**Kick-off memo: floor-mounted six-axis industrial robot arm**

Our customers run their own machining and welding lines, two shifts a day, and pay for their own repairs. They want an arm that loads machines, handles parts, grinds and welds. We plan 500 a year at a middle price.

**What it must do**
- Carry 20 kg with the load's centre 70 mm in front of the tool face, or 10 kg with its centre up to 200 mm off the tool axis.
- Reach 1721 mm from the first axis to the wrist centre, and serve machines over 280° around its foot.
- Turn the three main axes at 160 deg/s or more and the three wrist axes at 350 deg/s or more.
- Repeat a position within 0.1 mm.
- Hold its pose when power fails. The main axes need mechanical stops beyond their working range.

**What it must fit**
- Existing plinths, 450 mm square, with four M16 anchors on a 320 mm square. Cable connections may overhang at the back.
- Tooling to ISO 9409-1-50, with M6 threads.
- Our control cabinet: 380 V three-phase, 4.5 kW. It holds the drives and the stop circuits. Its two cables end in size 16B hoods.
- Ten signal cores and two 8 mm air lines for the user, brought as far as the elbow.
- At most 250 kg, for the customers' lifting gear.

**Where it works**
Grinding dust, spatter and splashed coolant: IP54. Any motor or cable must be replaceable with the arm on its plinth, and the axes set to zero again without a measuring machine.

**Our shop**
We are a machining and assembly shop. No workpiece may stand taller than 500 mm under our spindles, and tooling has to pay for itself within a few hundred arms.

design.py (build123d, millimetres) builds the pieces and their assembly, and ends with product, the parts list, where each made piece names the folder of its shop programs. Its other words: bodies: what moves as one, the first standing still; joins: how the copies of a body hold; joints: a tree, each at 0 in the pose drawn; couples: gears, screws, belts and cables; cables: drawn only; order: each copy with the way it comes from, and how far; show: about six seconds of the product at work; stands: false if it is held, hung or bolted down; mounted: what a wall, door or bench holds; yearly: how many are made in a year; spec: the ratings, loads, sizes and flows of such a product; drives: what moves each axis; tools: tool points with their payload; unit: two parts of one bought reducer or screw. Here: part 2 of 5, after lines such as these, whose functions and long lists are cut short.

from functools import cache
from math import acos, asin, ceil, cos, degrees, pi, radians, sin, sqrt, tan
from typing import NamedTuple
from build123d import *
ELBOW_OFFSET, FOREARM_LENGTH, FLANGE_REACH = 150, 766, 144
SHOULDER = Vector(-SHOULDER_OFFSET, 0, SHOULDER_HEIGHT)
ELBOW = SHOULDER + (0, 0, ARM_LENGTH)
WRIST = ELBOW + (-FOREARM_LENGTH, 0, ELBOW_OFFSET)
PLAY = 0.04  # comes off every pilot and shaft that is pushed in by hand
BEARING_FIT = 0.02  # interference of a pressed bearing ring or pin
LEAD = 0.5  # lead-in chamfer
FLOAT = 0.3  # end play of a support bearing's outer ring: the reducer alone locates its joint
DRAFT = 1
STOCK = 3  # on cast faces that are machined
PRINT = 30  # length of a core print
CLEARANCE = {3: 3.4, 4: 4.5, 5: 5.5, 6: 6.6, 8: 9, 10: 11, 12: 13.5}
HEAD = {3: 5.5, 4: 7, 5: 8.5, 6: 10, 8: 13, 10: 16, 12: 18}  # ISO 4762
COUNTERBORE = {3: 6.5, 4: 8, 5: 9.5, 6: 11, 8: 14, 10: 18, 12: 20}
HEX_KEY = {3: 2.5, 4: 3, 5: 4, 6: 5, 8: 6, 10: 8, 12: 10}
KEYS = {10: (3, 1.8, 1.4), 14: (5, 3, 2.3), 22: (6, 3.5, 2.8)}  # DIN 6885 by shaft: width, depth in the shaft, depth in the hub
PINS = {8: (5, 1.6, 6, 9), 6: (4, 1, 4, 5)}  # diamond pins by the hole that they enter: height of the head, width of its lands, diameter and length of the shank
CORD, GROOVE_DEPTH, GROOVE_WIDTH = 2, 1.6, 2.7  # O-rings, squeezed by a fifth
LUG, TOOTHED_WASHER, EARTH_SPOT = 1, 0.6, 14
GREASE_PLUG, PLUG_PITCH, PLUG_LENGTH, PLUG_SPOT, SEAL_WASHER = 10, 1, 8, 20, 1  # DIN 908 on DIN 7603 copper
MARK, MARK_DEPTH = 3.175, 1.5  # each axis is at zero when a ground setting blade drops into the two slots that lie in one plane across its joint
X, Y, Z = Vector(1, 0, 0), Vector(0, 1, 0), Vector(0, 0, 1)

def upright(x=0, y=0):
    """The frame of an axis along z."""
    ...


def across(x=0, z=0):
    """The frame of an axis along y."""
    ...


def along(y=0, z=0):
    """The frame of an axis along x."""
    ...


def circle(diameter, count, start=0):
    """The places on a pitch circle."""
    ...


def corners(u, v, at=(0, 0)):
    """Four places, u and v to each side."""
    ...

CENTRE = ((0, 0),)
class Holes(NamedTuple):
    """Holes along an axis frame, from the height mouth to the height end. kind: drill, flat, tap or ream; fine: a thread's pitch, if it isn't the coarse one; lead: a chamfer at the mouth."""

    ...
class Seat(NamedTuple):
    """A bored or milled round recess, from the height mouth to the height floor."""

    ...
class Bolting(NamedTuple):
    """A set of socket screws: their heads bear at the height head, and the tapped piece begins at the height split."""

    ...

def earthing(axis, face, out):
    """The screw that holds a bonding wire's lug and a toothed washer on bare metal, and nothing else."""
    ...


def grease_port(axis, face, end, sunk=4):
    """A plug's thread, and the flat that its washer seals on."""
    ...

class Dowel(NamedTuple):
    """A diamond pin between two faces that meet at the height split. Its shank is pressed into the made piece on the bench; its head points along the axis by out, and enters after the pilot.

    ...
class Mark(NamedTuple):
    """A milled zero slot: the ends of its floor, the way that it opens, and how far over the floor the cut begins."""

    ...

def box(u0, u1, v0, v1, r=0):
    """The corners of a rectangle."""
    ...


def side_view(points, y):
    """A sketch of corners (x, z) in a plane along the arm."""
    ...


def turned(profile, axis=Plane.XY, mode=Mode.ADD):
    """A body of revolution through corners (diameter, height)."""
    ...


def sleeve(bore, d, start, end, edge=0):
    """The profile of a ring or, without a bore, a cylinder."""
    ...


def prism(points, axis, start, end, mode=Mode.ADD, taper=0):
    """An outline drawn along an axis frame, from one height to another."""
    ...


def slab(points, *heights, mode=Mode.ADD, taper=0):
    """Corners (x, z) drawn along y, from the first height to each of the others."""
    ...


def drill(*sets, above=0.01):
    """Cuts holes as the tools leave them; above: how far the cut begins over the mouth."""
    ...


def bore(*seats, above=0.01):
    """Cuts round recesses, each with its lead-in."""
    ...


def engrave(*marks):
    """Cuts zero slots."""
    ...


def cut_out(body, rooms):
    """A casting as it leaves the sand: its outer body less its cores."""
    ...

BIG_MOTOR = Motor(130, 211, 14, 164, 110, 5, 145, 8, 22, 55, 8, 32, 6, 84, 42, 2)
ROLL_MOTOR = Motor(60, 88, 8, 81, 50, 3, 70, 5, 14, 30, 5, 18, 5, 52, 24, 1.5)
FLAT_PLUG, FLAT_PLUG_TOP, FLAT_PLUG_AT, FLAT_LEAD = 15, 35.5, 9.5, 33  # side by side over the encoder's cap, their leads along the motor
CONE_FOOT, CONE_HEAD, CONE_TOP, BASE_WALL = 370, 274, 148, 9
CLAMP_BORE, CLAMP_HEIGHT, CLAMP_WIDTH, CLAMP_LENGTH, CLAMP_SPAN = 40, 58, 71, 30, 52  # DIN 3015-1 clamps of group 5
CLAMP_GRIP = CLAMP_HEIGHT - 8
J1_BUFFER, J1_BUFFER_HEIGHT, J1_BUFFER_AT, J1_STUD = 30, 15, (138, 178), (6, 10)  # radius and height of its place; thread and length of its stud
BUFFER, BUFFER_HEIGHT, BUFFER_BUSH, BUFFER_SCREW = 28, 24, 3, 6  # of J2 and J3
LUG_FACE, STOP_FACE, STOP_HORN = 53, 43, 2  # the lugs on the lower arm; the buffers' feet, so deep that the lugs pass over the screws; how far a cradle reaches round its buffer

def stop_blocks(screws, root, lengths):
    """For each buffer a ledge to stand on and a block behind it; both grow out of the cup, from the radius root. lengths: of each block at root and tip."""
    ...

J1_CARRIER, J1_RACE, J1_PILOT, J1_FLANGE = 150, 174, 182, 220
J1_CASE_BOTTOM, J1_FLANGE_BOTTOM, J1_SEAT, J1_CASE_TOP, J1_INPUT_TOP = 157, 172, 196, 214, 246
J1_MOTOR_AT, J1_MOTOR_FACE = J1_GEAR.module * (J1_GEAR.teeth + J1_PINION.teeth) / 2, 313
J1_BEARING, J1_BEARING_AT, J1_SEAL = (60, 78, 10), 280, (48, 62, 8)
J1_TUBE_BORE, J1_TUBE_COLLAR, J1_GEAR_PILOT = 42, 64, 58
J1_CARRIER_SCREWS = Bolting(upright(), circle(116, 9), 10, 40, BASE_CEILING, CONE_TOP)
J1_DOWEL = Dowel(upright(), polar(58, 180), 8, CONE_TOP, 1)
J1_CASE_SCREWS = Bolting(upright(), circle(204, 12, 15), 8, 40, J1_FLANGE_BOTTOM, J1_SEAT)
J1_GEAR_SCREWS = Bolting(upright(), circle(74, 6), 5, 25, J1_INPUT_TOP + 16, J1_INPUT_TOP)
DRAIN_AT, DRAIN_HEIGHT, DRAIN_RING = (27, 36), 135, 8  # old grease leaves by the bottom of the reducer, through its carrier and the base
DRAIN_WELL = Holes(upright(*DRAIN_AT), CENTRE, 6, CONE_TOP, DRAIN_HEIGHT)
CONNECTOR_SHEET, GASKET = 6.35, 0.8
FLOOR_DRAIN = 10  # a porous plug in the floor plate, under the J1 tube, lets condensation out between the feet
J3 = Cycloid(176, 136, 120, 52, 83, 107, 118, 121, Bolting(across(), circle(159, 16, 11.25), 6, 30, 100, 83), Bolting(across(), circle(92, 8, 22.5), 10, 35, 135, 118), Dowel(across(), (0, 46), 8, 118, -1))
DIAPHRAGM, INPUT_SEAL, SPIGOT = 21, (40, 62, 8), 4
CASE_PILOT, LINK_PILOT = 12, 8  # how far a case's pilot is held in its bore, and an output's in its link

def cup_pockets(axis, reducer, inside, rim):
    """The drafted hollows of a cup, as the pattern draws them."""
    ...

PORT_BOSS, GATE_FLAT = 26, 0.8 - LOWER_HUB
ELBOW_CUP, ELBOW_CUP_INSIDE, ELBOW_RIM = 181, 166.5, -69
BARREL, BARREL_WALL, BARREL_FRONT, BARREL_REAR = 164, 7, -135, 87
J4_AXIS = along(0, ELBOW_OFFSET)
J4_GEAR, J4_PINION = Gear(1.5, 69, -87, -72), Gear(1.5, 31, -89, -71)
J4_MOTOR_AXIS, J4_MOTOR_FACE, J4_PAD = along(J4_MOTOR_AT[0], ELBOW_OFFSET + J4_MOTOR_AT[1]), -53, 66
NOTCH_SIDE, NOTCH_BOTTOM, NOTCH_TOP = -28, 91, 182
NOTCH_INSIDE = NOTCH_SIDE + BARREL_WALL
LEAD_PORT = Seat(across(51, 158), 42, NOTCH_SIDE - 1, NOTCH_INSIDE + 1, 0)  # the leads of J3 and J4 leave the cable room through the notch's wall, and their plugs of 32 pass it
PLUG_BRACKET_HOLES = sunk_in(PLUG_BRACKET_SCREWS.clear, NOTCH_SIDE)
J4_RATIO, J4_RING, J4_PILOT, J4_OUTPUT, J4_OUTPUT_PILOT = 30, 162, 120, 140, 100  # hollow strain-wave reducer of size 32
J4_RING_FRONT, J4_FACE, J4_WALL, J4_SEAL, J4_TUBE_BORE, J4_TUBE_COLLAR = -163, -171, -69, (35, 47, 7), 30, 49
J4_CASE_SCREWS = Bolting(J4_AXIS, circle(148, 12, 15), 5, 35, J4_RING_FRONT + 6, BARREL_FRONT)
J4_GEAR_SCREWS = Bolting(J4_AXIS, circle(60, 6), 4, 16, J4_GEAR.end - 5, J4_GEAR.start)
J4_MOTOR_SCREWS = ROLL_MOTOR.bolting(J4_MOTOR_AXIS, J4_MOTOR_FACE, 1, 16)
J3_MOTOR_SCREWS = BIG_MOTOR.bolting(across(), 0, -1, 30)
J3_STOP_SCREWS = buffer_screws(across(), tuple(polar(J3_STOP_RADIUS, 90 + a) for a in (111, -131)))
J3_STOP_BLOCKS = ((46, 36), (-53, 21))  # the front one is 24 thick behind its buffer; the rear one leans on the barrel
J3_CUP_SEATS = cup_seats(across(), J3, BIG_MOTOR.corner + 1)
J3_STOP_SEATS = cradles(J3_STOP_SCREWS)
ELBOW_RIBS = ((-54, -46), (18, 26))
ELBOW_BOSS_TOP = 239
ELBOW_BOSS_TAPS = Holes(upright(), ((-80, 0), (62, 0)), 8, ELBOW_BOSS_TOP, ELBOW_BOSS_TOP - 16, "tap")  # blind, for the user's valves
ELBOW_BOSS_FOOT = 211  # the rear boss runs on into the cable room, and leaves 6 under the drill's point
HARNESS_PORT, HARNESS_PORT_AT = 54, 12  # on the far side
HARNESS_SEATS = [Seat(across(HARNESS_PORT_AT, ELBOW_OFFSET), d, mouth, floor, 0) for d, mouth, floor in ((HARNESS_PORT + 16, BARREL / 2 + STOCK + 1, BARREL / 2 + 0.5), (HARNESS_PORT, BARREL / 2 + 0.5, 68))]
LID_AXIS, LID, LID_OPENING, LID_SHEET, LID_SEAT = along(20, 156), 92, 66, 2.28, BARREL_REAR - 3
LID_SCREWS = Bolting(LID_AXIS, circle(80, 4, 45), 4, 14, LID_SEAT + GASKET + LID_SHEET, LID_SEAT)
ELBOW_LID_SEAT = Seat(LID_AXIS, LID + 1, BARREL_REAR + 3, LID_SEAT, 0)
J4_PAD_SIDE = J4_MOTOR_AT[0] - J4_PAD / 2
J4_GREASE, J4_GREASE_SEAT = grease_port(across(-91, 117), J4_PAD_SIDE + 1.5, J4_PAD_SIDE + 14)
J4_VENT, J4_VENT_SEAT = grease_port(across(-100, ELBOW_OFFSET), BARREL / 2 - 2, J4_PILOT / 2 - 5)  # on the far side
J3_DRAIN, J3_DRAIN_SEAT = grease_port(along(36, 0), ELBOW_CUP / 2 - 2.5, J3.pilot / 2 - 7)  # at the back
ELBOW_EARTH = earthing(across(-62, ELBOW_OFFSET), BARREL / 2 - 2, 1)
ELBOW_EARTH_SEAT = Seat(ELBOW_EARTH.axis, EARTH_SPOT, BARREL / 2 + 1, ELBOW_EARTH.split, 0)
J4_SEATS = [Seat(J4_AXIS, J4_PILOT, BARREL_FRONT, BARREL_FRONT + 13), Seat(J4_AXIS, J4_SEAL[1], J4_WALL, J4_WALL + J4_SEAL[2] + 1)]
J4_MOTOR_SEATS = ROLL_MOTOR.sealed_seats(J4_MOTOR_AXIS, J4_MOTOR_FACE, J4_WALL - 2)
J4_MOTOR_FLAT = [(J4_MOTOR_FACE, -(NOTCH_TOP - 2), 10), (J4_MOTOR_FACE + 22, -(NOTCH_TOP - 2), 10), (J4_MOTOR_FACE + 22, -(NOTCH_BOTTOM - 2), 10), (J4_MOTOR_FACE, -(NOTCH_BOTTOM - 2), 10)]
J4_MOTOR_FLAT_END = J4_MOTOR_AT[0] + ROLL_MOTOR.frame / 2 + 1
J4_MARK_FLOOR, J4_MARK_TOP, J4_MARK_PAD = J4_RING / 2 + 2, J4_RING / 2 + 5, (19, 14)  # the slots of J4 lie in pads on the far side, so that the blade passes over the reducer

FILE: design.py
ELBOW_MARKS = [Mark(*((0, y, 1 + MARK_DEPTH - ELBOW_CUP / 2) for y in (LUG_FACE - 8, J3.seat + 2)), -Z),  # of J3 and J4
               Mark(*((BARREL_FRONT + more, J4_MARK_FLOOR, ELBOW_OFFSET) for more in (-2, J4_MARK_PAD[0] + 3)), Y)]


def mark_pad(x, z):
    """The pad of a zero slot of J4, from x toward the rear."""
    length, width = J4_MARK_PAD
    slab(box(x, x + length, z - width / 2, z + width / 2, 3), J4_MARK_TOP - 16, J4_MARK_TOP, taper=DRAFT)


@cache
def elbow_rounds():
    with BuildPart() as part:
        turned([(0, ELBOW_RIM), (ELBOW_CUP - 2.5, ELBOW_RIM, 2), (ELBOW_CUP, 0), (ELBOW_CUP - 3, J3.seat + STOCK), (0, J3.seat + STOCK)], across())
        turned([(0, BARREL_FRONT - 5.5), (J4_PILOT - 20, BARREL_FRONT - 5.5), (BARREL - 3, BARREL_FRONT - 2), (BARREL, BARREL_FRONT + 6), (BARREL, BARREL_REAR - 3, 12), (0, BARREL_REAR + 2)], J4_AXIS)
    return part.part


@cache
def elbow_body():
    middle = J4_MOTOR_AXIS.origin.Z
    with BuildPart() as part:
        add(elbow_rounds())
        slab([(-133, 86), (-89, 2), (-40, 40), (-40, 110), (-133, 110)], 0, ELBOW_RIBS[0][0], ELBOW_RIBS[1][1], taper=DRAFT)
        with BuildPart():
            slab(box(-131, J4_MOTOR_FACE + 5, middle - J4_PAD / 2 - 1.5, middle + J4_PAD / 2 + 1.5, 3), 0, J4_PAD_SIDE, taper=DRAFT)
            prism([(-105, J4_PAD_SIDE), (-132, -74), (-132, J4_PAD_SIDE - 1), (-105, J4_PAD_SIDE - 1)], upright(), 50, 200, Mode.SUBTRACT)
        for x, _ in ELBOW_BOSS_TAPS.spots:
            turned([(0, 220), (30, 220), (26, ELBOW_BOSS_TOP + 2), (0, ELBOW_BOSS_TOP + 3)], upright(x))
            fillet(part.edges(Select.NEW), 3)
        stop_blocks(J3_STOP_SCREWS, J3.pilot / 2 + 4, J3_STOP_BLOCKS)
        mark_pad(BARREL_FRONT + 1, ELBOW_OFFSET)
        turned([(0, BARREL / 2 - 14), (HARNESS_PORT + 14, BARREL / 2 - 14), (HARNESS_PORT + 13, BARREL / 2 + STOCK, 1), (0, BARREL / 2 + STOCK)], HARNESS_SEATS[0].axis)
        cup_pockets(across(), J3, ELBOW_CUP_INSIDE, ELBOW_RIM)
        loft([side_view(box(J4_MOTOR_FACE + 3 - e, 120, NOTCH_BOTTOM - e, NOTCH_TOP + e, 2), y) for y, e in ((NOTCH_SIDE, -0.5), (J4_PAD_SIDE - 2, 1))], mode=Mode.SUBTRACT)
    return part.part


@cache
def elbow_rooms():
    """The gear room of J4 with the cable room behind it, and the pocket between the ribs."""
    with BuildPart() as inside:
        room = BARREL - 2 * BARREL_WALL
        turned([(0, J4_MOTOR_FACE + 2), (room, J4_MOTOR_FACE + 2, 5), (room, BARREL_REAR - 14, 6), (0, BARREL_REAR - 14)], J4_AXIS)
        turned(sleeve(0, ELBOW_CUP + 1, -90, 90), across(), Mode.SUBTRACT)
        prism(box(-BARREL, NOTCH_INSIDE, 0, NOTCH_TOP + BARREL_WALL, 6), along(), J4_MOTOR_FACE, BARREL_REAR, Mode.SUBTRACT)  # the wall round the motor's notch
        for p in J3_STOP_SCREWS.tapped.points:
            turned(sleeve(0, 26, 20, 90), across(p.X, p.Z), Mode.SUBTRACT)
        turned([(0, ELBOW_BOSS_FOOT), (20, ELBOW_BOSS_FOOT, 4), (30, ELBOW_BOSS_TOP), (0, ELBOW_BOSS_TOP)], upright(*ELBOW_BOSS_TAPS.spots[1]), Mode.SUBTRACT)
        turned([(0, BARREL_FRONT - PRINT), (J4_PILOT - 5, BARREL_FRONT - PRINT), (J4_PILOT - 5, J4_WALL, 2), (J4_SEAL[1] - 7, J4_WALL), (J4_SEAL[1] - 7, J4_MOTOR_FACE + 4), (0, J4_MOTOR_FACE + 4)], J4_AXIS)
        turned([(0, J4_PINION.start - 9), (55, J4_PINION.start - 9, 3), (55, J4_WALL), (ROLL_MOTOR.pilot - 5, J4_WALL), (ROLL_MOTOR.pilot - 5, J4_MOTOR_FACE + 4), (0, J4_MOTOR_FACE + 4)], J4_MOTOR_AXIS)
        turned(sleeve(0, LID_OPENING, BARREL_REAR - 16, BARREL_REAR + PRINT), LID_AXIS)
        turned([(0, 40), (HARNESS_PORT - 4, 40), (HARNESS_PORT - 6, BARREL / 2 + PRINT), (0, BARREL / 2 + PRINT)], HARNESS_SEATS[0].axis)
    with BuildPart() as pocket:
        slab([(-165, 75), (-115, -15), (-100, -15), (-50, 50), (-50, 110), (-128, 110), (-128, 75)], ELBOW_RIBS[0][1], ELBOW_RIBS[1][0])
        add(elbow_rounds(), mode=Mode.SUBTRACT)
    return inside.part, pocket.part


@cache
def make_elbow_housing():
    with BuildPart() as part:
        cut_out(elbow_body(), elbow_rooms())
        prism(box(-90, 90, -82, 90), J4_AXIS, BARREL_FRONT, BARREL_FRONT - 10, Mode.SUBTRACT)
        turned(sleeve(0, ELBOW_CUP + 2, J3.seat, J3.seat + 2 * STOCK), across(), Mode.SUBTRACT)
        prism(box(-110, 90, -20, 20), upright(), ELBOW_BOSS_TOP, ELBOW_BOSS_TOP + 5, Mode.SUBTRACT)
        prism(J4_MOTOR_FLAT, across(), J4_MOTOR_FLAT_END, J4_PAD_SIDE - 1, Mode.SUBTRACT)
        bore(*J3_CUP_SEATS[0], *J3_CUP_SEATS[1], *J3_STOP_SEATS, *J4_SEATS, *J4_MOTOR_SEATS, ELBOW_LID_SEAT, LEAD_PORT, *HARNESS_SEATS, J4_GREASE_SEAT, J4_VENT_SEAT, J3_DRAIN_SEAT, ELBOW_EARTH_SEAT)
        drill(J3_MOTOR_SCREWS.tapped, J3.case_screws.tapped, J3_STOP_SCREWS.tapped, J4_CASE_SCREWS.tapped, J4_MOTOR_SCREWS.tapped, LID_SCREWS.tapped, ELBOW_BOSS_TAPS,
              J4_GREASE, J4_VENT, J3_DRAIN, ELBOW_EARTH.tapped, PLUG_BRACKET_HOLES)
        engrave(*ELBOW_MARKS)
    return part.part


# ---------------------------------------------------------------- forearm and wrist fork, about the wrist centre
ROOT_FACE = FOREARM_LENGTH + J4_FACE
ROOT_FLANGE, ROOT_THICKNESS, TUBE_WALL, RIB_START = 148, 23, 6, 450
FORK_JOINT = 282  # tube and fork are two castings, so that each stands on the mill; their seam lies just behind the covers
FORK_NECK, TUBE = (225, 122), ((FORK_JOINT, 118), (313, 114), (365, 109), (440, 107))  # x, diameter
TUBE_STEP, TUBE_ROOT = 456, 96  # where the ribs begin, the tube steps down to this diameter
FORK_WALL, FORK_SPIGOT, FORK_SPIGOT_LENGTH, TUBE_FLANGE = 14, 56, 12, 13  # the fork's end wall and its pilot, and the flange inside the tube; sealant closes their joint
FORK_SCREWS = Bolting(along(), circle(72, 8, 22.5), 6, 25, FORK_JOINT + TUBE_FLANGE, FORK_JOINT)
FORK_TAPS = FORK_SCREWS.tapped._replace(end=FORK_JOINT - FORK_WALL - 2)
FORK_DOWEL = Dowel(along(), (0, -48), 6, FORK_JOINT, 1)
TUBE_PILOT, FORK_SCREW_SEAT = Seat(along(), FORK_SPIGOT, FORK_JOINT, FORK_SCREWS.head + STOCK), 84
DRIVER_HOLES = Holes(along(), FORK_SCREWS.spots, 13, ROOT_FACE - LINK_PILOT, ROOT_FACE - 19)  # screws and driver go in through the root
CHEEK, FORK_SIDE, FORK_GAP, GAP_END = 68, 71.5, 47, 94
FORK_KNEE, FORK_CORNER, FORK_END = 118, (243, 62), 268
RIM, CHEEK_FLOOR, MOTOR_FLOOR, MOTOR_BAY = 12, 60, 50, 104
COVER_HEIGHT, COVER_LIP, CROWN, CROWN_CORNER, COVER_WALL = 24, 3, 28, (218, 23), 4.5
BELT_PITCH, SMALL_PULLEY, LARGE_PULLEY = 5, 20, 28
J5_MOTOR_AT, J6_MOTOR_AT = 142.5, 207.5  # for belts 405-5M and 535-5M
MOTOR_PLATE = [(32, 33, 3), (22, 49, 3), (-22, 49, 3), (-32, 33, 3), (-32, -33, 3), (-22, -49, 3), (22, -49, 3), (32, -33, 3)]
MOTOR_PLATE_SHEET, TENSION = 6.35, 2
J5_PILOT, J5_FLANGE, J5_OUTPUT, J5_RATIO = 86, 107, 68, 50  # strain-wave reducer of size 25
WAVE_PILOT, WAVE_FLANGE, WAVE_BODY, WAVE_OUTPUT, J6_RATIO = 68, 90, 72, 56, 50  # that of J6, size 20
SUPPORT_BEARING, RING_SHEET = (70, 90, 10), 2.28
FOREARM_SCREWS = Bolting(along(), circle(126, 8, 22.5), 6, 35, ROOT_FACE - ROOT_THICKNESS + 1, ROOT_FACE)
BACK_FACE, BACK_FACE_AT, BACK_FACE_WIDTH = 50, circle(162, 8, 22.5), 6  # flats for the heads, cut from behind with a disc
J4_DOWEL = Dowel(along(), (0, -60), 6, ROOT_FACE, 1)
COVER_SPOTS = ((-61, 0), (65, 61), (65, -61), (204, 57), (204, -57), (261, 0))
COVER_SCREWS = [Bolting(across(), COVER_SPOTS, 4, 12, side * (FORK_SIDE + GASKET + COVER_LIP), side * FORK_SIDE) for side in (-1, 1)]
PLATE_SCREWS = [Bolting(across(x), corners(14, 42), 4, 14, side * (MOTOR_FLOOR + MOTOR_PLATE_SHEET + 0.8), side * MOTOR_FLOOR) for x, side in ((J6_MOTOR_AT, -1), (J5_MOTOR_AT, 1))]
J5_CASE_SCREWS = Bolting(across(), circle(96, 12, 15), 4, 10, CHEEK_FLOOR + 4, CHEEK_FLOOR)
RETAINER_FACE, ROOT_BORE = CHEEK_FLOOR + FLOAT, 38
FORK_PORT = Seat(along(), ROOT_BORE, FORK_JOINT + FORK_SPIGOT_LENGTH, FORK_JOINT - FORK_WALL - 1, 0)  # its grommet holds the wrist's cables, so that they twist over the whole tube
PLUG_WINDOW, PLUG_WINDOW_TOP = 50, 48  # behind each wrist motor a finger reaches its plugs through the other cheek
RETAINER_SCREWS = Bolting(across(), circle(100, 4, 45), 4, 8, -RETAINER_FACE - RING_SHEET, -RETAINER_FACE)
FOREARM_EARTH = earthing(across(150, -46), -MOTOR_FLOOR, -1)
FOREARM_EARTH_SEAT = Seat(FOREARM_EARTH.axis, EARTH_SPOT, -MOTOR_FLOOR - STOCK, -MOTOR_FLOOR, 0)
BREATHER = Holes(upright(177, -57), CENTRE, 6, 64, 51, "tap")  # through, into the room under the cover
BREATHER_SEAT = Seat(BREATHER.axis, 14, 70, BREATHER.mouth, 0)
FORK_SEATS = [[Seat(across(), 110, -CHEEK_FLOOR - STOCK, -RETAINER_FACE, 0), Seat(across(), SUPPORT_BEARING[1], -RETAINER_FACE, SUPPORT_BEARING[2] + FLOAT - CHEEK_FLOOR)],
              [Seat(across(), J5_FLANGE + 3, CHEEK_FLOOR + STOCK, CHEEK_FLOOR, 0), Seat(across(), J5_PILOT, CHEEK_FLOOR, FORK_GAP - 1)]]
FORK_LIP = Seat(across(), J5_PILOT + 0.4, FORK_SEATS[0][1].floor, 1 - FORK_GAP, 0)  # lets the boring head through to the other cheek
PLATE_FLATS = [[(x + u + (TENSION + 1) * (1 if u > 0 else -1), v + (1 if v > 0 else -1), 7) for u, v, _ in MOTOR_PLATE] for x in (J6_MOTOR_AT, J5_MOTOR_AT)]
ROOT_SEAT = Seat(along(), J4_OUTPUT_PILOT, ROOT_FACE, ROOT_FACE - LINK_PILOT)
CHEEK_TAPS = [Holes(Plane((0, -FORK_GAP - 16, 0), Y, (-X).rotate(Axis.Y, a)), CENTRE, 4, CHEEK + 0.5, CHEEK - 6, "tap") for a in (-15, 15)]
FOREARM_MARK = Mark(*((ROOT_FACE - more, J4_MARK_FLOOR, 0) for more in (-2, J4_MARK_PAD[0] + 3)), Y)
FORK_MARK = Mark(*((0, -FORK_GAP - more, CHEEK - MARK_DEPTH) for more in (-2, 14)), Z)


def fork_outline(y, inset=0, radius=CHEEK, corner=FORK_CORNER, end=FORK_END):
    """The outline of the fork and its covers, seen from the side."""
    r, (x, z) = radius - inset, (corner[0] - inset * 0.6, corner[1] - inset)
    with BuildSketch(Plane.XZ.offset(-y)) as sketch:
        with BuildLine():
            ThreePointArc((0, r), (-r, 0), (0, -r))
            Polyline((0, -r), (FORK_KNEE, -r), (x, -z))
            ThreePointArc((x, -z), (end - inset, 0), (x, z))
            Polyline((x, z), (FORK_KNEE, r), (0, r))
        make_face()
        fillet(sketch.vertices().group_by(Axis.X)[-1], 8)
    return sketch.sketch


def tube_profile(wall, start, end):
    """The tube's outline, a smooth curve down to its step, for a revolve about x."""
    with BuildSketch() as sketch:
        with BuildLine():
            curve = Spline([(x, d / 2 - wall) for x, d in ((start, TUBE[0][1] + (FORK_JOINT - start) / 8), *TUBE[1:])])
            Polyline(curve @ 1, (TUBE_STEP, TUBE_ROOT / 2 - wall), (end, TUBE_ROOT / 2 - wall), (end, 0), (start, 0), curve @ 0)
        make_face()
    return sketch.sketch.rotate(Axis.X, 90)


@cache
def forearm_body():
    front = ROOT_FACE - ROOT_THICKNESS
    with BuildPart() as part:
        revolve(tube_profile(0, FORK_JOINT - 6, front + 1), Axis.X)
        turned([(0, FORK_JOINT - 5), (40, FORK_JOINT - 5), (130, FORK_JOINT - 1.5), (130, FORK_JOINT - 7), (0, FORK_JOINT - 7)], along(), Mode.SUBTRACT)
        turned([(0, front - 8), (TUBE_ROOT - 1, front - 8), (TUBE_ROOT + 6, front - 2.5, 6), (ROOT_FLANGE, front - 0.5, 3), (ROOT_FLANGE, ROOT_FACE + 2), (40, ROOT_FACE + 5.5), (0, ROOT_FACE + 5.5)], along())
        for a in range(0, 360, 90):
            with BuildPart(mode=Mode.PRIVATE) as rib:
                with BuildPart():
                    prism([(-6.5, 44), (6.5, 44), (5, 76), (-5, 76)], along(), RIB_START - 30, front + 4)
                slab([(RIB_START - 31, 48), (front + 1, ROOT_FLANGE / 2 - 0.7), (front + 5, ROOT_FLANGE / 2 - 0.7), (front + 5, 80), (RIB_START - 31, 80)], -10, 10, mode=Mode.SUBTRACT)
            add(rib.part.rotate(Axis.X, a))
        mark_pad(ROOT_FACE - J4_MARK_PAD[0] - 1, 0)
    return part.part


@cache
def forearm_rooms():
    with BuildPart() as part:
        revolve(tube_profile(TUBE_WALL, FORK_SCREWS.head + 2, ROOT_FACE - 18), Axis.X)
        fillet(part.edges().filter_by(GeomType.CIRCLE).sort_by(Axis.X)[0], 5)
        turned(sleeve(0, FORK_SPIGOT - 2 * STOCK, FORK_JOINT - PRINT, FORK_SCREWS.head + STOCK), along())
        turned(sleeve(0, ROOT_BORE, ROOT_FACE - 19, ROOT_FACE + PRINT), along())
    return (part.part,)


@cache
def make_forearm():
    with BuildPart() as part:
        cut_out(forearm_body(), forearm_rooms())
        prism(box(-90, 90, -90, 90), along(), FORK_JOINT, ROOT_FACE, Mode.INTERSECT)
        bore(ROOT_SEAT, TUBE_PILOT)
        for spots, d, face, way in ((BACK_FACE_AT, BACK_FACE, FOREARM_SCREWS.head, -1), (CENTRE, FORK_SCREW_SEAT, FORK_SCREWS.head, 1)):
            for spot in spots:
                turned(sleeve(0, d, face, face + way * BACK_FACE_WIDTH), along(*spot), Mode.SUBTRACT)
        drill(FOREARM_SCREWS.clear, J4_DOWEL.hole(-1), FORK_SCREWS.clear, FORK_DOWEL.hole(1), DRIVER_HOLES)
        engrave(FOREARM_MARK)
    return part.part


@cache
def fork_body():
    end = FORK_PORT.mouth + 2
    with BuildPart() as part:
        loft([fork_outline(-FORK_SIDE - 2.5), fork_outline(0, -1.4), fork_outline(FORK_SIDE + 2.5)], ruled=True)
        turned([(0, FORK_NECK[0]), FORK_NECK[::-1], (TUBE[0][1], FORK_JOINT + 2), (FORK_SPIGOT + 6, FORK_JOINT + 4, 3), (FORK_SPIGOT + 4, end), (0, end + 2)], along())
    return part.part


@cache
def fork_rooms():
    """The inside of the fork; and the gap between the cheeks."""
    back = FORK_JOINT - FORK_WALL
    with BuildPart() as inside:
        for side in (-1, 1):
            with BuildPart():
                loft([fork_outline(side * (MOTOR_FLOOR + 2), RIM - 0.5), fork_outline(side * (FORK_SIDE + PRINT), RIM + 0.5)])
                slab(box(-80, MOTOR_BAY, -80, 80), 0, side * (FORK_GAP + 8), mode=Mode.SUBTRACT)
                turned(sleeve(0, 114, 0, side * (CHEEK_FLOOR + 2)), across(), Mode.SUBTRACT)
        slab([(MOTOR_BAY + 3, -38, 4), (244, -38, 4), (255, -10, 4), (255, 10, 4), (244, 38, 4), (MOTOR_BAY + 3, 38, 4)], -MOTOR_FLOOR - 3, MOTOR_FLOOR + 3)
        slab([(GAP_END + 7, -50, 5), (GAP_END + 19, -61, 5), (FORK_KNEE + 10, -61), (238, -55.5, 4), (252, -36), (252, 36), (238, 55.5, 4), (FORK_KNEE + 10, 61), (GAP_END + 19, 61, 5), (GAP_END + 7, 50, 5)], -37, 37)
        with BuildPart():
            turned([(0, 241), (FORK_NECK[1] - 2 * TUBE_WALL, 241), (TUBE[0][1] - 2 * TUBE_WALL, back, 4), (0, back)], along())
            for side in (-1, 1):
                slab(box(240, back + 1, -60, 60), side * 42, side * 60, mode=Mode.SUBTRACT)
        for x, side in ((J5_MOTOR_AT, -1), (J6_MOTOR_AT, 1)):
            slab(box(x - PLUG_WINDOW / 2, x + PLUG_WINDOW / 2, 0, PLUG_WINDOW_TOP, 6), 0, side * (MOTOR_FLOOR + 3))
        turned(sleeve(0, FORK_PORT.d - 2 * STOCK, back - 1, FORK_PORT.mouth + PRINT), along())
        turned(sleeve(0, J5_PILOT - 6, 0, CHEEK_FLOOR + 3), across())
        turned(sleeve(0, SUPPORT_BEARING[1] - 6, -CHEEK_FLOOR - 3, 0), across())
        slab([(-90, -90), (GAP_END + 33, -90), (GAP_END, -54, 8), (GAP_END, 54, 8), (GAP_END + 33, 90), (-90, 90)], -FORK_GAP, FORK_GAP)
    return (inside.part,)


@cache
def make_wrist_fork():
    end, spigot = FORK_PORT.mouth, FORK_SPIGOT - PLAY
    with BuildPart() as part:
        cut_out(fork_body(), fork_rooms())
        turned([(0, end + 10), (0, end), (spigot, end, -LEAD), (spigot, FORK_JOINT), (130, FORK_JOINT), (130, end + 10)], along(), Mode.SUBTRACT)
        for side, flat, seats, cover, plate in zip((-1, 1), PLATE_FLATS, FORK_SEATS, COVER_SCREWS, PLATE_SCREWS):
            slab(box(-80, FORK_END + 5, -80, 80), side * FORK_SIDE, side * (FORK_SIDE + 5), mode=Mode.SUBTRACT)
            prism(flat, across(), side * MOTOR_FLOOR, side * (FORK_SIDE + 1), Mode.SUBTRACT)
            bore(*seats)
            drill(cover.tapped, plate.tapped)
        bore(FORK_PORT, FORK_LIP, BREATHER_SEAT, FOREARM_EARTH_SEAT)
        drill(FORK_TAPS, FORK_DOWEL.hole(-1), J5_CASE_SCREWS.tapped, RETAINER_SCREWS.tapped, BREATHER, FOREARM_EARTH.tapped, *CHEEK_TAPS)
        engrave(FORK_MARK)
    return part.part


COVER_HOLES = COVER_SCREWS[1]._replace(head=COVER_LIP, split=0)


@cache
def cover_body():
    """Rim at y = 0, crown toward +y."""
    with BuildPart() as part:
        loft([fork_outline(-2.5, 0.3), fork_outline(COVER_LIP, 0.5), fork_outline(COVER_HEIGHT, 0, CROWN, CROWN_CORNER, CROWN_CORNER[0] + 3)], ruled=True)
    return part.part


@cache
def cover_rooms():
    with BuildPart() as part:
        loft([fork_outline(-PRINT / 2, RIM + 0.5), fork_outline(-2.5, RIM), fork_outline(1, RIM + 0.1), fork_outline(COVER_HEIGHT - COVER_WALL, 0, CROWN, CROWN_CORNER, CROWN_CORNER[0] + 3)], ruled=True)
    return (part.part,)


@cache
def make_wrist_cover():
    with BuildPart() as part:
        cut_out(cover_body(), cover_rooms())
        slab(box(-80, FORK_END + 5, -80, 80), 0, -5, mode=Mode.SUBTRACT)
        drill(COVER_HOLES.clear, COVER_HOLES.sunk(COVER_LIP + 9))
    return part.part


# ---------------------------------------------------------------- tilt body, about the wrist centre
TILT_SIDE, TILT_HALF, TILT_BEVEL, TILT_FRONT = 45, 60, 12, 84
CARRIER_FACE, CARRIER_PILOT = 96, 76
TILT_FRONT_WALL, CARRIER_PILOT_LENGTH = 14, 13
CARRIER_NOSE, CARRIER_NECK, CARRIER_STEPS, CORE_ROOM = 40, 54, (44, 52), 3  # the carrier steps down toward the mitre gears, and the cored room keeps clear of it
J5_OUTPUT_FACE, TRUNNION_SPIGOT, TILT_WALL, TILT_ROOM = 30, 46, 10, 29
J6_FLANGE_THICKNESS, J6_BODY_END, J6_OUTPUT_FACE = 8, 122, 125
NOSE = Plane((0, 0, 0), Y, -X)  # the J6 axis, heights toward the tool
NEAR = Plane((0, 0, 0), X, -Y)  # the J5 axis, heights toward the near cheek
CARRIER_SPOTS = (*corners(24, 52), *corners(37, 40))
CARRIER_SCREWS = Bolting(NOSE, CARRIER_SPOTS, 4, 16, TILT_FRONT + 7.5, TILT_FRONT)
J5_OUTPUT_SCREWS = Bolting(across(), circle(32, 8, 22.5), 5, 16, J5_OUTPUT_FACE - 8, J5_OUTPUT_FACE)
TRUNNION_SCREWS = Bolting(NEAR, circle(58, 6), 4, 25, CHEEK_FLOOR + RING_SHEET, TILT_SIDE)
J5_DOWEL = Dowel(across(), (26, 0), 6, J5_OUTPUT_FACE, 1)
J5_SEAT = J5_OUTPUT_FACE + 6
TILT_SEATS_FAR = [Seat(across(), J5_PILOT + 3, TILT_SIDE, J5_SEAT, 0), Seat(across(), J5_OUTPUT, J5_SEAT, J5_OUTPUT_FACE)]
TILT_MARK = Mark(*((0, TILT_BEVEL - TILT_SIDE + more, TILT_HALF - MARK_DEPTH) for more in (-3, 16)), Z)
TILT_SEATS_NEAR = [Seat(NEAR, TRUNNION_SPIGOT, TILT_SIDE, TILT_ROOM - 1), Seat(NEAR, TRUNNION_SPIGOT - 4, STOCK - J5_OUTPUT_SCREWS.head, -J5_OUTPUT_SCREWS.head, 0)]
TILT_SEAT_FRONT = Seat(NOSE, CARRIER_PILOT, TILT_FRONT, TILT_FRONT - TILT_FRONT_WALL - 4)  # bored right through the wall, into the gears' room
# Semi-fluid grease fills two thirds of the mitre gears' room, so that they dip in any attitude. It goes in at the top, and out at the back with the flange turned up
TILT_FILL, TILT_FILL_SEAT = grease_port(upright(-28, -4), TILT_HALF - 2, TILT_HALF - TILT_WALL - 2)
TILT_DRAIN, TILT_DRAIN_SEAT = grease_port(along(-4, 0), TILT_HALF - 2, TILT_HALF - TILT_WALL - 2)


def tilt_outline(y, inset):
    r = TILT_HALF - inset
    with BuildSketch(Plane.XZ.offset(-y)) as sketch:
        with BuildLine():
            ThreePointArc((0, r), (r, 0), (0, -r))
            Polyline((0, -r), (-TILT_FRONT - 3 + abs(y) / 45, -r), (-TILT_FRONT - 3 + abs(y) / 45, r), (0, r))
        make_face()
    return sketch.sketch


@cache
def tilt_body():
    knee, side = TILT_SIDE - TILT_BEVEL, TILT_SIDE + 2
    with BuildPart() as part:
        loft([tilt_outline(y, inset) for y, inset in ((-side, TILT_BEVEL + 2), (-knee, 0), (0, -0.5), (knee, 0), (side, TILT_BEVEL + 2))], ruled=True)
        turned([(0, J5_SEAT + 2), (J5_PILOT - 4, J5_SEAT + 2), (J5_PILOT - 2, side + 1), (0, side + 1)], across(), Mode.SUBTRACT)
    return part.part


@cache
def tilt_rooms():
    with BuildPart() as part:
        inside = TILT_HALF - TILT_WALL
        slab([(TILT_FRONT_WALL - TILT_FRONT, -inside, 14), (inside, -inside, inside), (inside, inside, inside), (TILT_FRONT_WALL - TILT_FRONT, inside, 14)], -TILT_ROOM, J5_OUTPUT_SCREWS.head - 2)
        fillet([edge for face in part.faces().filter_by(Axis.Y) for edge in face.edges()], 6)
        nose, neck, (first, second) = CARRIER_NOSE + 2 * CORE_ROOM, CARRIER_NECK + 2 * CORE_ROOM, (step - CORE_ROOM for step in CARRIER_STEPS)
        turned([(0, 23), (nose, 23, 2), (nose, first), (neck, first, 2), (neck, second), (CARRIER_PILOT - 4, second, 2), (CARRIER_PILOT - 4, TILT_FRONT + PRINT), (0, TILT_FRONT + PRINT)], NOSE)
        turned([(0, 0), (TRUNNION_SPIGOT - 5, 0), (TRUNNION_SPIGOT - 7, TILT_SIDE + PRINT), (0, TILT_SIDE + PRINT)], NEAR)
    return (part.part,)


@cache
def make_tilt_body():
    with BuildPart() as part:
        cut_out(tilt_body(), tilt_rooms())
        slab(box(-TILT_FRONT, 70, -70, 70), -TILT_SIDE, TILT_SIDE, mode=Mode.INTERSECT)
        bore(*TILT_SEATS_FAR, *TILT_SEATS_NEAR, TILT_SEAT_FRONT, TILT_FILL_SEAT, TILT_DRAIN_SEAT)
        drill(CARRIER_SCREWS.tapped, TRUNNION_SCREWS.tapped, J5_OUTPUT_SCREWS.clear, J5_DOWEL.hole(-1), TILT_FILL, TILT_DRAIN)
        engrave(TILT_MARK)
    return part.part


# ---------------------------------------------------------------- motors, about their shafts: face at z = 0, shaft toward +z, plugs toward +x
def keyway(shaft, start, length, mode=Mode.SUBTRACT):
    """A DIN 6885 A keyseat in a shaft along z, on its +x side."""
    width, depth, _ = KEYS[shaft]
    with BuildSketch(Plane.YZ.offset(shaft / 2 - depth)) as sketch:
        with Locations((0, start + length / 2)):
            SlotOverall(length, width, rotation=90)
    extrude(sketch.sketch, width, mode=mode)


def hub_keyway(shaft, start, end):
    width, _, depth = KEYS[shaft]
    prism(box(0, shaft / 2 + depth, -width / 2, width / 2), upright(), start, end, Mode.SUBTRACT)


def motor_inside(m):
    """Rotor diameter; the heights of the winding's ends and of the brake's start."""
    return round(m.frame * 0.5), -m.flange - 8, -round(m.length * 0.66), -round(m.length * 0.76)


def power_plug(m):
    """Where the power lead leaves a motor."""
    if m.flat_plugs:
        return Vector(FLAT_LEAD, -FLAT_PLUG_AT, 2 - m.length)
    return Vector(112, 0, 88 - m.length) if m.frame > 100 else Vector(48, 0, 14 - m.length)


def encoder_plug(m):
    if m.flat_plugs:
        return Vector(FLAT_LEAD, FLAT_PLUG_AT, -8 - m.length)
    return Vector(73 if m.frame > 100 else 46, 0, -m.length - m.cap_length / 2)

def flat_plug(m, at, root):
    """A flat keyed plug with a latch, which ends near the motor's back."""
    prism(box(at.Y - FLAT_PLUG / 2, at.Y + FLAT_PLUG / 2, 2 - m.length - m.cap_length, at.Z + 2, 2), along(), root, FLAT_PLUG_TOP)


def plug(at, d, root):
    """A round keyed plug with its coupling ring, standing along +x."""
    turned([(0, root), (d - 4, root), (d - 4, root + 3), (d, root + 3), (d, at.X, -1.5), (0, at.X)], along(0, at.Z))


@cache
def make_stator(m):
    half, inner = m.frame / 2, m.pitch_circle / sqrt(8) - HEAD[m.screw] / 2 - 1.5
    rotor, first, last, brake = motor_inside(m)
    with BuildPart() as part:
        prism(box(-half, half, -half, half), upright(), 0, -m.flange)
        turned(sleeve(0, m.corner, -m.flange, 0), mode=Mode.INTERSECT)
        side = half - m.frame / 100
        quarter = [(side, inner, -m.frame / 65), (inner, inner, HEAD[m.screw] * 0.4), (inner, side, -m.frame / 65)]
        prism([(u * c - v * s, u * s + v * c, r) for c, s in ((1, 0), (0, 1), (-1, 0), (0, -1)) for u, v, r in quarter], upright(), -m.flange, -m.length)
        turned([(0, 0), (m.pilot - PLAY, 0), (m.pilot - PLAY, m.pilot_height, -LEAD), (0, m.pilot_height)])
        at = power_plug(m)
        if m.frame > 100:
            prism(box(-21, 21, at.Z - 24, at.Z + 24, 4), along(), half - 3, half + 26)
            prism(box(-21, 21, 12 - m.length, at.Z - 20, 4), along(), half - 3, half + 16)
            plug(at, 32, half + 26)
        elif m.flat_plugs:
            flat_plug(m, at, m.cap / 2 + 1)
        else:
            plug(at, 20, half - 2)
        turned([(0, m.pilot_height), (m.shaft + 6.1, m.pilot_height), (m.shaft + 6.1, first), (rotor + 1, first), (rotor + 1, last), (m.shaft + 0.1, last), (m.shaft + 0.1, brake),
                (m.cap - 10, brake), (m.cap - 10, -m.length), (0, -m.length)], mode=Mode.SUBTRACT)
        drill(m.bolting(upright(), 0, -1, 0).clear)
    return part.part


@cache
def make_rotor(m):
    rotor, first, last, _ = motor_inside(m)
    tail = -m.length - m.cap_length / 2
    with BuildPart() as part:
        turned([(0, m.shaft_length), (m.shaft - 0.02, m.shaft_length, -LEAD), (m.shaft - 0.02, m.shoulder), (m.shaft + 6, m.shoulder), (m.shaft + 6, first - 0.1), (rotor, first - 0.1), (rotor, last + 0.1),
                (m.shaft, last + 0.1), (m.shaft, -m.length + 1), (8, -m.length + 1), (8, tail), (0, tail)])
        keyway(m.shaft, m.shaft_length - m.key_length - 3, m.key_length)
        drill(shaft_end(m))
    return part.part


def shaft_end(m):
    return Holes(upright(), CENTRE, m.end_screw, m.shaft_length, m.shaft_length - 3 * m.end_screw, "tap")


@cache
def make_brake(m):
    """Spring-applied, released by 24 V."""
    with BuildPart() as part:
        turned(sleeve(m.shaft + 0.2, m.cap - 10, -m.length + 2, motor_inside(m)[3]))
    return part.part


@cache
def make_encoder(m):
    """Multi-turn absolute encoder in its cap."""
    end, tail, at = -m.length - m.cap_length, -m.length - m.cap_length / 2 - 1, encoder_plug(m)
    with BuildPart() as part:
        turned([(0, end), (m.cap, end, 2), (m.cap, -m.length), (m.cap - 12, -m.length), (m.cap - 12, -m.length - 6), (8.1, -m.length - 6), (8.1, tail), (0, tail)])
        if m.frame > 100:
            with Locations((0, 0, end)), PolarLocations(m.cap / 2, 21, 36, 302.4):
                Cylinder(3, m.cap_length - 4, align=(Align.CENTER, Align.CENTER, Align.MIN), mode=Mode.SUBTRACT)
            prism(box(m.cap / 2 - 6, 57, -18, 18, 3), upright(), end, -m.length)
            plug(at, 27, 57)
        elif m.flat_plugs:
            flat_plug(m, at, m.cap / 2 - 7)
        else:
            plug(at, 18, m.cap / 2 - 2)
    return part.part


def mount(origin, way, side):
    """The place of a round piece: its axis along way, its +x toward side."""
    return Plane(origin, side, way).location


J1_MOTOR = mount((J1_MOTOR_AT, 0, J1_MOTOR_FACE), -Z, X)
J2_MOTOR = mount(SHOULDER, Y, Z)
J3_MOTOR = mount(ELBOW, Y, X)
J4_MOTOR = mount(ELBOW + J4_MOTOR_AXIS.origin + X * J4_MOTOR_FACE, -X, -Y)
J5_MOTOR = mount(WRIST + (J5_MOTOR_AT, MOTOR_FLOOR, 0), Y, Z)
J6_MOTOR = mount(WRIST + (J6_MOTOR_AT, -MOTOR_FLOOR, 0), -Y, Z)


# ---------------------------------------------------------------- standard parts
@cache
def make_screw(size, length):
    """ISO 4762, grade 12.9."""
    with BuildPart() as part:
        turned([(0, -length), (size, -length, -min(0.12 * size, 0.6)), (size, 0), (HEAD[size], 0), (HEAD[size], size, -0.1 * size), (0, size)])
        hex_socket(HEX_KEY[size], size, 0.55 * size)
    return part.part


def hex_socket(key, top, depth):
    prism(circle(key / cos(radians(30)), 6), upright(), top, top - depth, Mode.SUBTRACT)


@cache
def make_countersunk(size, length):
    """ISO 10642."""
    with BuildPart() as part:
        turned([(0, -length), (size, -length, -0.5), (size, -0.62 * size), (2.24 * size, 0), (0, 0)])
        hex_socket(size - 2, 0, 0.44 * size)
    return part.part


@cache
def make_grease_plug():
    """DIN 908 screw plug; its collar bears on z = 0."""
    with BuildPart() as part:
        turned([(0, -PLUG_LENGTH), (GREASE_PLUG, -PLUG_LENGTH, -0.6), (GREASE_PLUG, 0), (14, 0), (14, 3, -0.4), (0, 3)])
        hex_socket(5, 3, 5)
    return part.part


def make_drain_plug():
    """Of sintered bronze: water runs out through it, and dust stays outside. Its collar bears on z = 0."""
    with BuildPart() as part:
        turned([(0, -3), (14, -3, -0.4), (14, 0), (FLOOR_DRAIN, 0), (FLOOR_DRAIN, 6, -0.5), (0, 6)])
        hex_socket(5, -3, -3)
    return part.part


@cache
def make_ring(bore, d, height):
    """A washer, shim or lug."""
    with BuildPart() as part:
        turned(sleeve(bore, d, 0, height))
    return part.part


@cache
def make_dowel(d):
    """Hardened and ground diamond pin; its shoulder bears on z = 0, and its lands lie toward y."""
    head, land, shank, length = PINS[d]
    half = [(land / 2, -d / 2), (0.42 * d, 0), (land / 2, d / 2)]
    with BuildPart() as part:
        turned([(0, 0), (d - PLAY, 0), (d - PLAY, head, -0.1 * d), (0, head)])
        prism(half + [(-u, -v) for u, v in half], upright(), 0, head, Mode.INTERSECT)
        turned([(0, -length), (shank + BEARING_FIT, -length, -LEAD), (shank + BEARING_FIT, 0), (0, 0)])
    return part.part


@cache
def make_bearing_ring(size, outer):
    inside, d, width = size
    land = (d - inside) * 0.16
    a, b = inside + 2 * land, d - 2 * land
    race = [(a, 0.3 * width), (a - land, 0.3 * width), (a - land, 0.7 * width), (a, 0.7 * width)]
    with BuildPart() as part:
        if outer:
            turned([(a + 0.1, 0.5), (b, 0.5), (b, 0), (d, 0, -0.3), (d, width, -0.3), (b, width), (b, width - 0.5), (a + 0.1, width - 0.5),
                    *((r + 0.1, z + (0.03 if z < width / 2 else -0.03)) for r, z in reversed(race))])
        else:
            turned([(inside, 0, -0.3), (a, 0), *race, (a, width), (inside, width, -0.3)])
    return part.part


@cache
def make_seal(size):
    """Radial shaft seal, DIN 3760, its lip pressing on the shaft."""
    shaft, d, width = size
    with BuildPart() as part:
        turned([(d, 0, -0.5), (d, width), (d - 3, width), (d - 3, 1.5), (shaft + 4, 1.5), (shaft + 3, width - 1), (shaft - 0.5, width - 2), (shaft + 1, 0)])
    return part.part


@cache
def make_o_ring(inside, cord=CORD):
    with BuildPart() as part:
        Torus((inside + cord) / 2, cord / 2)
    return part.part


def groove(inside, axis, face, way):
    """The groove for an O-ring in a face; way: into the metal."""
    turned(sleeve(inside + CORD - GROOVE_WIDTH, inside + CORD + GROOVE_WIDTH, face, face + way * GROOVE_DEPTH), axis, Mode.SUBTRACT)


def in_groove(axis, face, way):
    return axis.offset(face + way * (GROOVE_DEPTH - CORD / 2)).location


@cache
def make_key(shaft, length):
    """DIN 6885 A, as it lies in its shaft from z = 0."""
    with BuildPart() as part:
        keyway(shaft, 0, length, Mode.ADD)
    return part.part


@cache
def make_buffer():
    """Polyurethane bonded to a steel bush, which the screw clamps."""
    hole, well = CLEARANCE[BUFFER_SCREW], COUNTERBORE[BUFFER_SCREW]
    with BuildPart() as part:
        turned([(hole, 0), (BUFFER, 0, 1), (BUFFER, BUFFER_HEIGHT, 3), (well, BUFFER_HEIGHT), (well, BUFFER_BUSH), (hole, BUFFER_BUSH)])
    return part.part


@cache
def make_j1_buffer():
    """Polyurethane bonded to a steel plate with a stud."""
    d, length = J1_STUD
    with BuildPart() as part:
        turned([(0, -length), (d, -length, -0.6), (d, 0), (J1_BUFFER, 0), (J1_BUFFER, J1_BUFFER_HEIGHT, 3), (0, J1_BUFFER_HEIGHT)])
    return part.part


@cache
def make_clamp():
    with BuildPart() as part:
        prism(box(-CLAMP_WIDTH / 2, CLAMP_WIDTH / 2, -CLAMP_LENGTH / 2, CLAMP_LENGTH / 2, 6), upright(), 0, CLAMP_HEIGHT)
        turned(sleeve(0, CLAMP_BORE, -CLAMP_LENGTH, CLAMP_LENGTH), across(0, CLAMP_HEIGHT / 2), Mode.SUBTRACT)
        screws = Bolting(upright(), circle(CLAMP_SPAN, 2), 6, 0, CLAMP_GRIP, 0)
        drill(screws.clear, screws.sunk(CLAMP_HEIGHT))
    return part.part


@cache
def make_clamp_insert(bundle):
    """Slit rubber insert of a clamp, with a collar at each end; it squeezes the sleeve onto the cables."""
    seat, collar, half = CLAMP_BORE + 0.6, CLAMP_BORE + 3, CLAMP_LENGTH / 2
    with BuildPart() as part:
        turned([(bundle, -half - 2, 1), (collar, -half - 2), (collar, -half), (seat, -half), (seat, half), (collar, half), (collar, half + 2), (bundle, half + 2, 1)])
    return part.part


def make_grommet(seats, port, length, collar=0):
    """Split rubber plug with a hole for each cable: its port squeezes it, so that it grips and seals them one by one. It comes out in halves, and the port then passes their plugs."""
    d = port + 1
    with BuildPart() as part:
        turned([(0, -collar), *([(d + 7, -collar, 1.5), (d + 7, 0), (d, 0)] if collar else [(d, 0, -0.8)]), (d, length, -0.8), (0, length)])
        drill(*(Holes(upright(), (spot,), CABLES[name], -collar, length + 1) for name, spot in seats.items()))
    return part.part


M12, M12_PITCH, M12_HOLE, M12_LENGTH, M12_TAIL, M12_NUT, M12_HEX = 12, 1, 12.5, 14, 12, 3, 19.6
M12_OUTLET = Vector(16, 0, 25)  # where the cable leaves an angled plug


@cache
def make_panel_socket():
    """M12 socket, moulded onto its cable; its collar bears on the panel's back, at z = 0."""
    with BuildPart() as part:
        prism(circle(M12_HEX, 6, 30), upright(), -4, 0)
        turned([(0, -M12_TAIL), (10, -M12_TAIL), (M12, -4), (M12, M12_LENGTH, -0.6), (8, M12_LENGTH), (8, 6), (0, 6)])
    return part.part


@cache
def make_panel_nut():
    with BuildPart() as part:
        prism(circle(M12_HEX, 6, 30), upright(), 0, M12_NUT)
        Cylinder(M12 / 2, 3 * M12_NUT, mode=Mode.SUBTRACT)
    return part.part


@cache
def make_angled_plug():
    """Keyed M12 plug with its coupling nut, as it sits on its socket."""
    top = M12_OUTLET.Z + 7
    with BuildPart() as part:
        turned([(M12, 7), (15, 7, -0.5), (15, 19, -0.5), (13, 19), (13, top, 3), (0, top), (0, M12_LENGTH), (M12, M12_LENGTH)])
        turned(sleeve(0, 10, 0, M12_OUTLET.X), along(0, M12_OUTLET.Z))
    return part.part


STANDOFF, STANDOFF_HOLE, STANDOFF_THREAD = 14, 4.2, 7


@cache
def make_standoff():
    """Closed at the plate's outer face, so that no dust passes; its knurl bites into the hole."""
    with BuildPart() as part:
        turned([(0, 0), (STANDOFF_HOLE + 0.04, 0), (STANDOFF_HOLE + 0.04, STANDOFF, -0.2), (3, STANDOFF), (3, STANDOFF - STANDOFF_THREAD), (0, STANDOFF - STANDOFF_THREAD)])
    return part.part


FITTING, FITTING_LENGTH, FITTING_NUT = 16, 14, 4  # M16 x 1.5


@cache
def make_fitting(passage):
    """A bulkhead air union for 8 mm tube, or the user's round socket: its collar bears on z = 0."""
    with BuildPart() as part:
        prism(circle(22, 6), upright(), 0, 5)
        turned([(0, -FITTING_LENGTH), (FITTING, -FITTING_LENGTH, -0.8), (FITTING, 13, -0.8), (0, 13)])
        turned([(0, -FITTING_LENGTH), (8, -FITTING_LENGTH), (8, -6), (passage, -6), (passage, 5), (8, 5), (8, 13), (0, 13)] if passage else sleeve(0, 12, 6, 13), mode=Mode.SUBTRACT)
    return part.part


@cache
def make_fitting_nut():
    with BuildPart() as part:
        prism(circle(22, 6), upright(), 0, FITTING_NUT)
        Cylinder(FITTING / 2, 3 * FITTING_NUT, mode=Mode.SUBTRACT)
    return part.part


@cache
def make_breather():
    with BuildPart() as part:
        prism(circle(11.5, 6), upright(), 0, 7)
        turned([(0, -6), (6, -6, -0.5), (6, 7), (9, 7), (9, 18, 3), (0, 18)])
    return part.part


# ---------------------------------------------------------------- reducers, each in three parts
J1_RINGS = (54, 184)  # O-rings between carrier and cable tube, and on the case


@cache
def make_j1_case():
    pilot = J1_PILOT - PLAY
    with BuildPart() as part:
        turned([(J1_CARRIER + 0.1, J1_CASE_BOTTOM), (pilot, J1_CASE_BOTTOM), (pilot, J1_FLANGE_BOTTOM), (J1_FLANGE, J1_FLANGE_BOTTOM, -1), (J1_FLANGE, J1_SEAT, -1), (pilot, J1_SEAT), (pilot, J1_CASE_TOP, -1),
                (J1_CARRIER + 0.1, J1_CASE_TOP), (J1_CARRIER + 0.1, 200.05), (J1_RACE + 0.1, 200.05), (J1_RACE + 0.1, 169.95), (J1_CARRIER + 0.1, 169.95)])
        groove(J1_RINGS[1], upright(), J1_SEAT, -1)
        drill(J1_CASE_SCREWS.clear)
    return part.part


@cache
def make_j1_carrier():
    hollow, d = J1_SEAL[0] + 0.2, J1_CARRIER - PLAY
    with BuildPart() as part:
        turned([(hollow, CONE_TOP, -LEAD), (d, CONE_TOP, -1), (d, 170), (J1_RACE, 170), (J1_RACE, 200), (d, 200), (d, J1_CASE_TOP + 2), (70.1, J1_CASE_TOP + 2), (70.1, 206.05), (80.1, 206.05), (80.1, 191.95), (hollow, 191.95)])
        groove(J1_RINGS[0], upright(), CONE_TOP, 1)
        groove(DRAIN_RING, DRAIN_WELL.axis, CONE_TOP, 1)
        drill(J1_CARRIER_SCREWS.tapped, J1_DOWEL.hole(1), DRAIN_WELL._replace(end=J1_FLANGE_BOTTOM))
    return part.part


@cache
def make_j1_input():
    with BuildPart() as part:
        turned([(50, 192), (80, 192), (80, 206), (70, 206), (70, J1_INPUT_TOP - 16), (88, J1_INPUT_TOP - 16), (88, J1_INPUT_TOP), (J1_GEAR_PILOT - PLAY, J1_INPUT_TOP),
                (J1_GEAR_PILOT - PLAY, J1_INPUT_TOP + SPIGOT, -LEAD), (50, J1_INPUT_TOP + SPIGOT)])
        drill(J1_GEAR_SCREWS.tapped)
    return part.part


CARRIER_RING = 40
INPUT_FLOOR = 68
INPUT_SCREW = Bolting(across(), CENTRE, BIG_MOTOR.end_screw, 25, INPUT_FLOOR + SEAL_WASHER, BIG_MOTOR.shaft_length)


@cache
def make_cycloid_case(r):
    pilot, inside = r.pilot - PLAY, r.carrier + 0.1
    with BuildPart() as part:
        turned([(inside, r.case_start), (r.pilot - 9, r.case_start, -1), (r.pilot - 9, r.seat - CASE_PILOT + 1), (pilot, r.seat - CASE_PILOT + 1, -LEAD), (pilot, r.seat), (r.flange, r.seat, -1), (r.flange, r.case_end, -1.5),
                (inside, r.case_end), (inside, r.case_end - 7.95), (inside + 10, r.case_end - 7.95), (inside + 10, r.seat - 8.05), (inside, r.seat - 8.05)], across())
        groove(r.pilot + 2, across(), r.seat, 1)
        drill(r.case_screws.clear, r.case_screws.sunk(r.case_end))
    return part.part


@cache
def make_cycloid_carrier(r):
    d, start = r.carrier - PLAY, r.case_start + 3
    with BuildPart() as part:
        turned([(INPUT_SEAL[0] + 0.1, start), (d, start), (d, r.seat - 8), (d + 10, r.seat - 8), (d + 10, r.case_end - 8), (d, r.case_end - 8), (d, r.face, -LEAD), (PORT_BOSS + 4, r.face), (PORT_BOSS + 4, 76.05),
                (48.1, 76.05), (48.1, 65.95), (INPUT_SEAL[0] + 0.1, 65.95)], across())
        groove(CARRIER_RING, across(), r.face, -1)
        drill(r.arm_screws.tapped, r.dowel.hole(-1))
    return part.part


@cache
def make_cycloid_input():
    """The input gear shaft, about the motor's shaft."""
    m = BIG_MOTOR
    with BuildPart() as part:
        turned([(m.shaft, m.shoulder, -LEAD), (INPUT_SEAL[0], m.shoulder, -1), (INPUT_SEAL[0], 66), (48, 66), (48, 76), (COUNTERBORE[6], 76), (COUNTERBORE[6], INPUT_FLOOR), (CLEARANCE[6], INPUT_FLOOR),
                (CLEARANCE[6], m.shaft_length + 1), (m.shaft, m.shaft_length + 1)])
        hub_keyway(m.shaft, m.shoulder, m.shaft_length)
    return part.part


J4_CASE_RING, J4_TUBE_RING, J4_GEAR_PILOT = 124, 40, 46


@cache
def make_j4_case():
    with BuildPart() as part:
        turned([(136.1, J4_RING_FRONT), (J4_RING, J4_RING_FRONT, 2), (J4_RING, BARREL_FRONT, -1), (J4_PILOT - PLAY, BARREL_FRONT), (J4_PILOT - PLAY, BARREL_FRONT + 11, -LEAD), (60.1, BARREL_FRONT + 11),
                (60.1, -132.95), (70.1, -132.95), (70.1, -141.95), (140.1, -141.95), (140.1, -149.05), (136.1, -149.05)], J4_AXIS)
        groove(J4_CASE_RING, J4_AXIS, BARREL_FRONT, -1)
        drill(J4_CASE_SCREWS.clear, J4_CASE_SCREWS.sunk(J4_RING_FRONT))
    return part.part


J4_OUTPUT_SCREWS = FOREARM_SCREWS._replace(axis=J4_AXIS, head=FOREARM_SCREWS.head - FOREARM_LENGTH, split=J4_FACE)
J4_COLLAR_AT = J4_FACE - LINK_PILOT
J4_COLLAR_SEAT = J4_COLLAR_AT + 4


@cache
def make_j4_output():
    front, hollow = J4_COLLAR_AT + 0.2, J4_SEAL[0] + 0.05
    with BuildPart() as part:
        turned([(J4_TUBE_COLLAR + 0.4, front), (J4_OUTPUT_PILOT - PLAY, front, -LEAD), (J4_OUTPUT_PILOT - PLAY, J4_FACE), (J4_OUTPUT - 4, J4_FACE), (J4_OUTPUT - 4, -149), (J4_OUTPUT, -149), (J4_OUTPUT, -142),
                (hollow, -142), (hollow, J4_COLLAR_SEAT, -LEAD), (J4_TUBE_COLLAR + 0.4, J4_COLLAR_SEAT)], J4_AXIS)
        groove(J4_TUBE_RING, J4_AXIS, J4_COLLAR_SEAT, 1)
        drill(J4_OUTPUT_SCREWS.tapped, J4_DOWEL._replace(axis=J4_AXIS, split=J4_FACE).hole(1))
    return part.part


@cache
def make_j4_input():
    face = J4_GEAR.start
    with BuildPart() as part:
        turned([(37, -141.9), (70, -141.9), (70, -133), (60, -133), (60, face - 12), (72, face - 12), (72, face), (J4_GEAR_PILOT - PLAY, face), (J4_GEAR_PILOT - PLAY, face + 3, -LEAD), (37, face + 3)], J4_AXIS)
        drill(J4_GEAR_SCREWS.tapped)
    return part.part


PULLEY_END, PULLEY_FACE, PULLEY_FLANGE, BELT_WIDTH, SHAFT_END = 81, 10, 2, 8, 80  # from the middle of the fork
J5_SHOULDER = PULLEY_END - PULLEY_FACE - PULLEY_FLANGE
BELT_SHAFT_END = Holes(upright(), CENTRE, 5, SHAFT_END, SHAFT_END - 14, "tap")


@cache
def make_j5_case():
    pilot = J5_PILOT - PLAY
    with BuildPart() as part:
        turned([(J5_OUTPUT + 0.1, J5_SEAT + 2), (pilot, J5_SEAT + 2, -1), (pilot, CHEEK_FLOOR), (J5_FLANGE, CHEEK_FLOOR), (J5_FLANGE, J5_SHOULDER - 1, -LEAD), (20.1, J5_SHOULDER - 1),
                (20.1, 60.05), (30.1, 60.05), (30.1, 50.05), (76.1, 50.05), (76.1, 43.95), (J5_OUTPUT + 0.1, 43.95)])
        screws = J5_CASE_SCREWS.on(upright())
        drill(screws.clear, screws.sunk(J5_SHOULDER - 1))
    return part.part


@cache
def make_j5_output():
    with BuildPart() as part:
        turned([(0, J5_OUTPUT_FACE), (J5_OUTPUT - PLAY, J5_OUTPUT_FACE, -LEAD), (J5_OUTPUT - PLAY, 44), (76, 44), (76, 50), (0, 50)])
        drill(J5_OUTPUT_SCREWS.on(upright()).tapped, J5_DOWEL.on(upright()).hole(1))
    return part.part
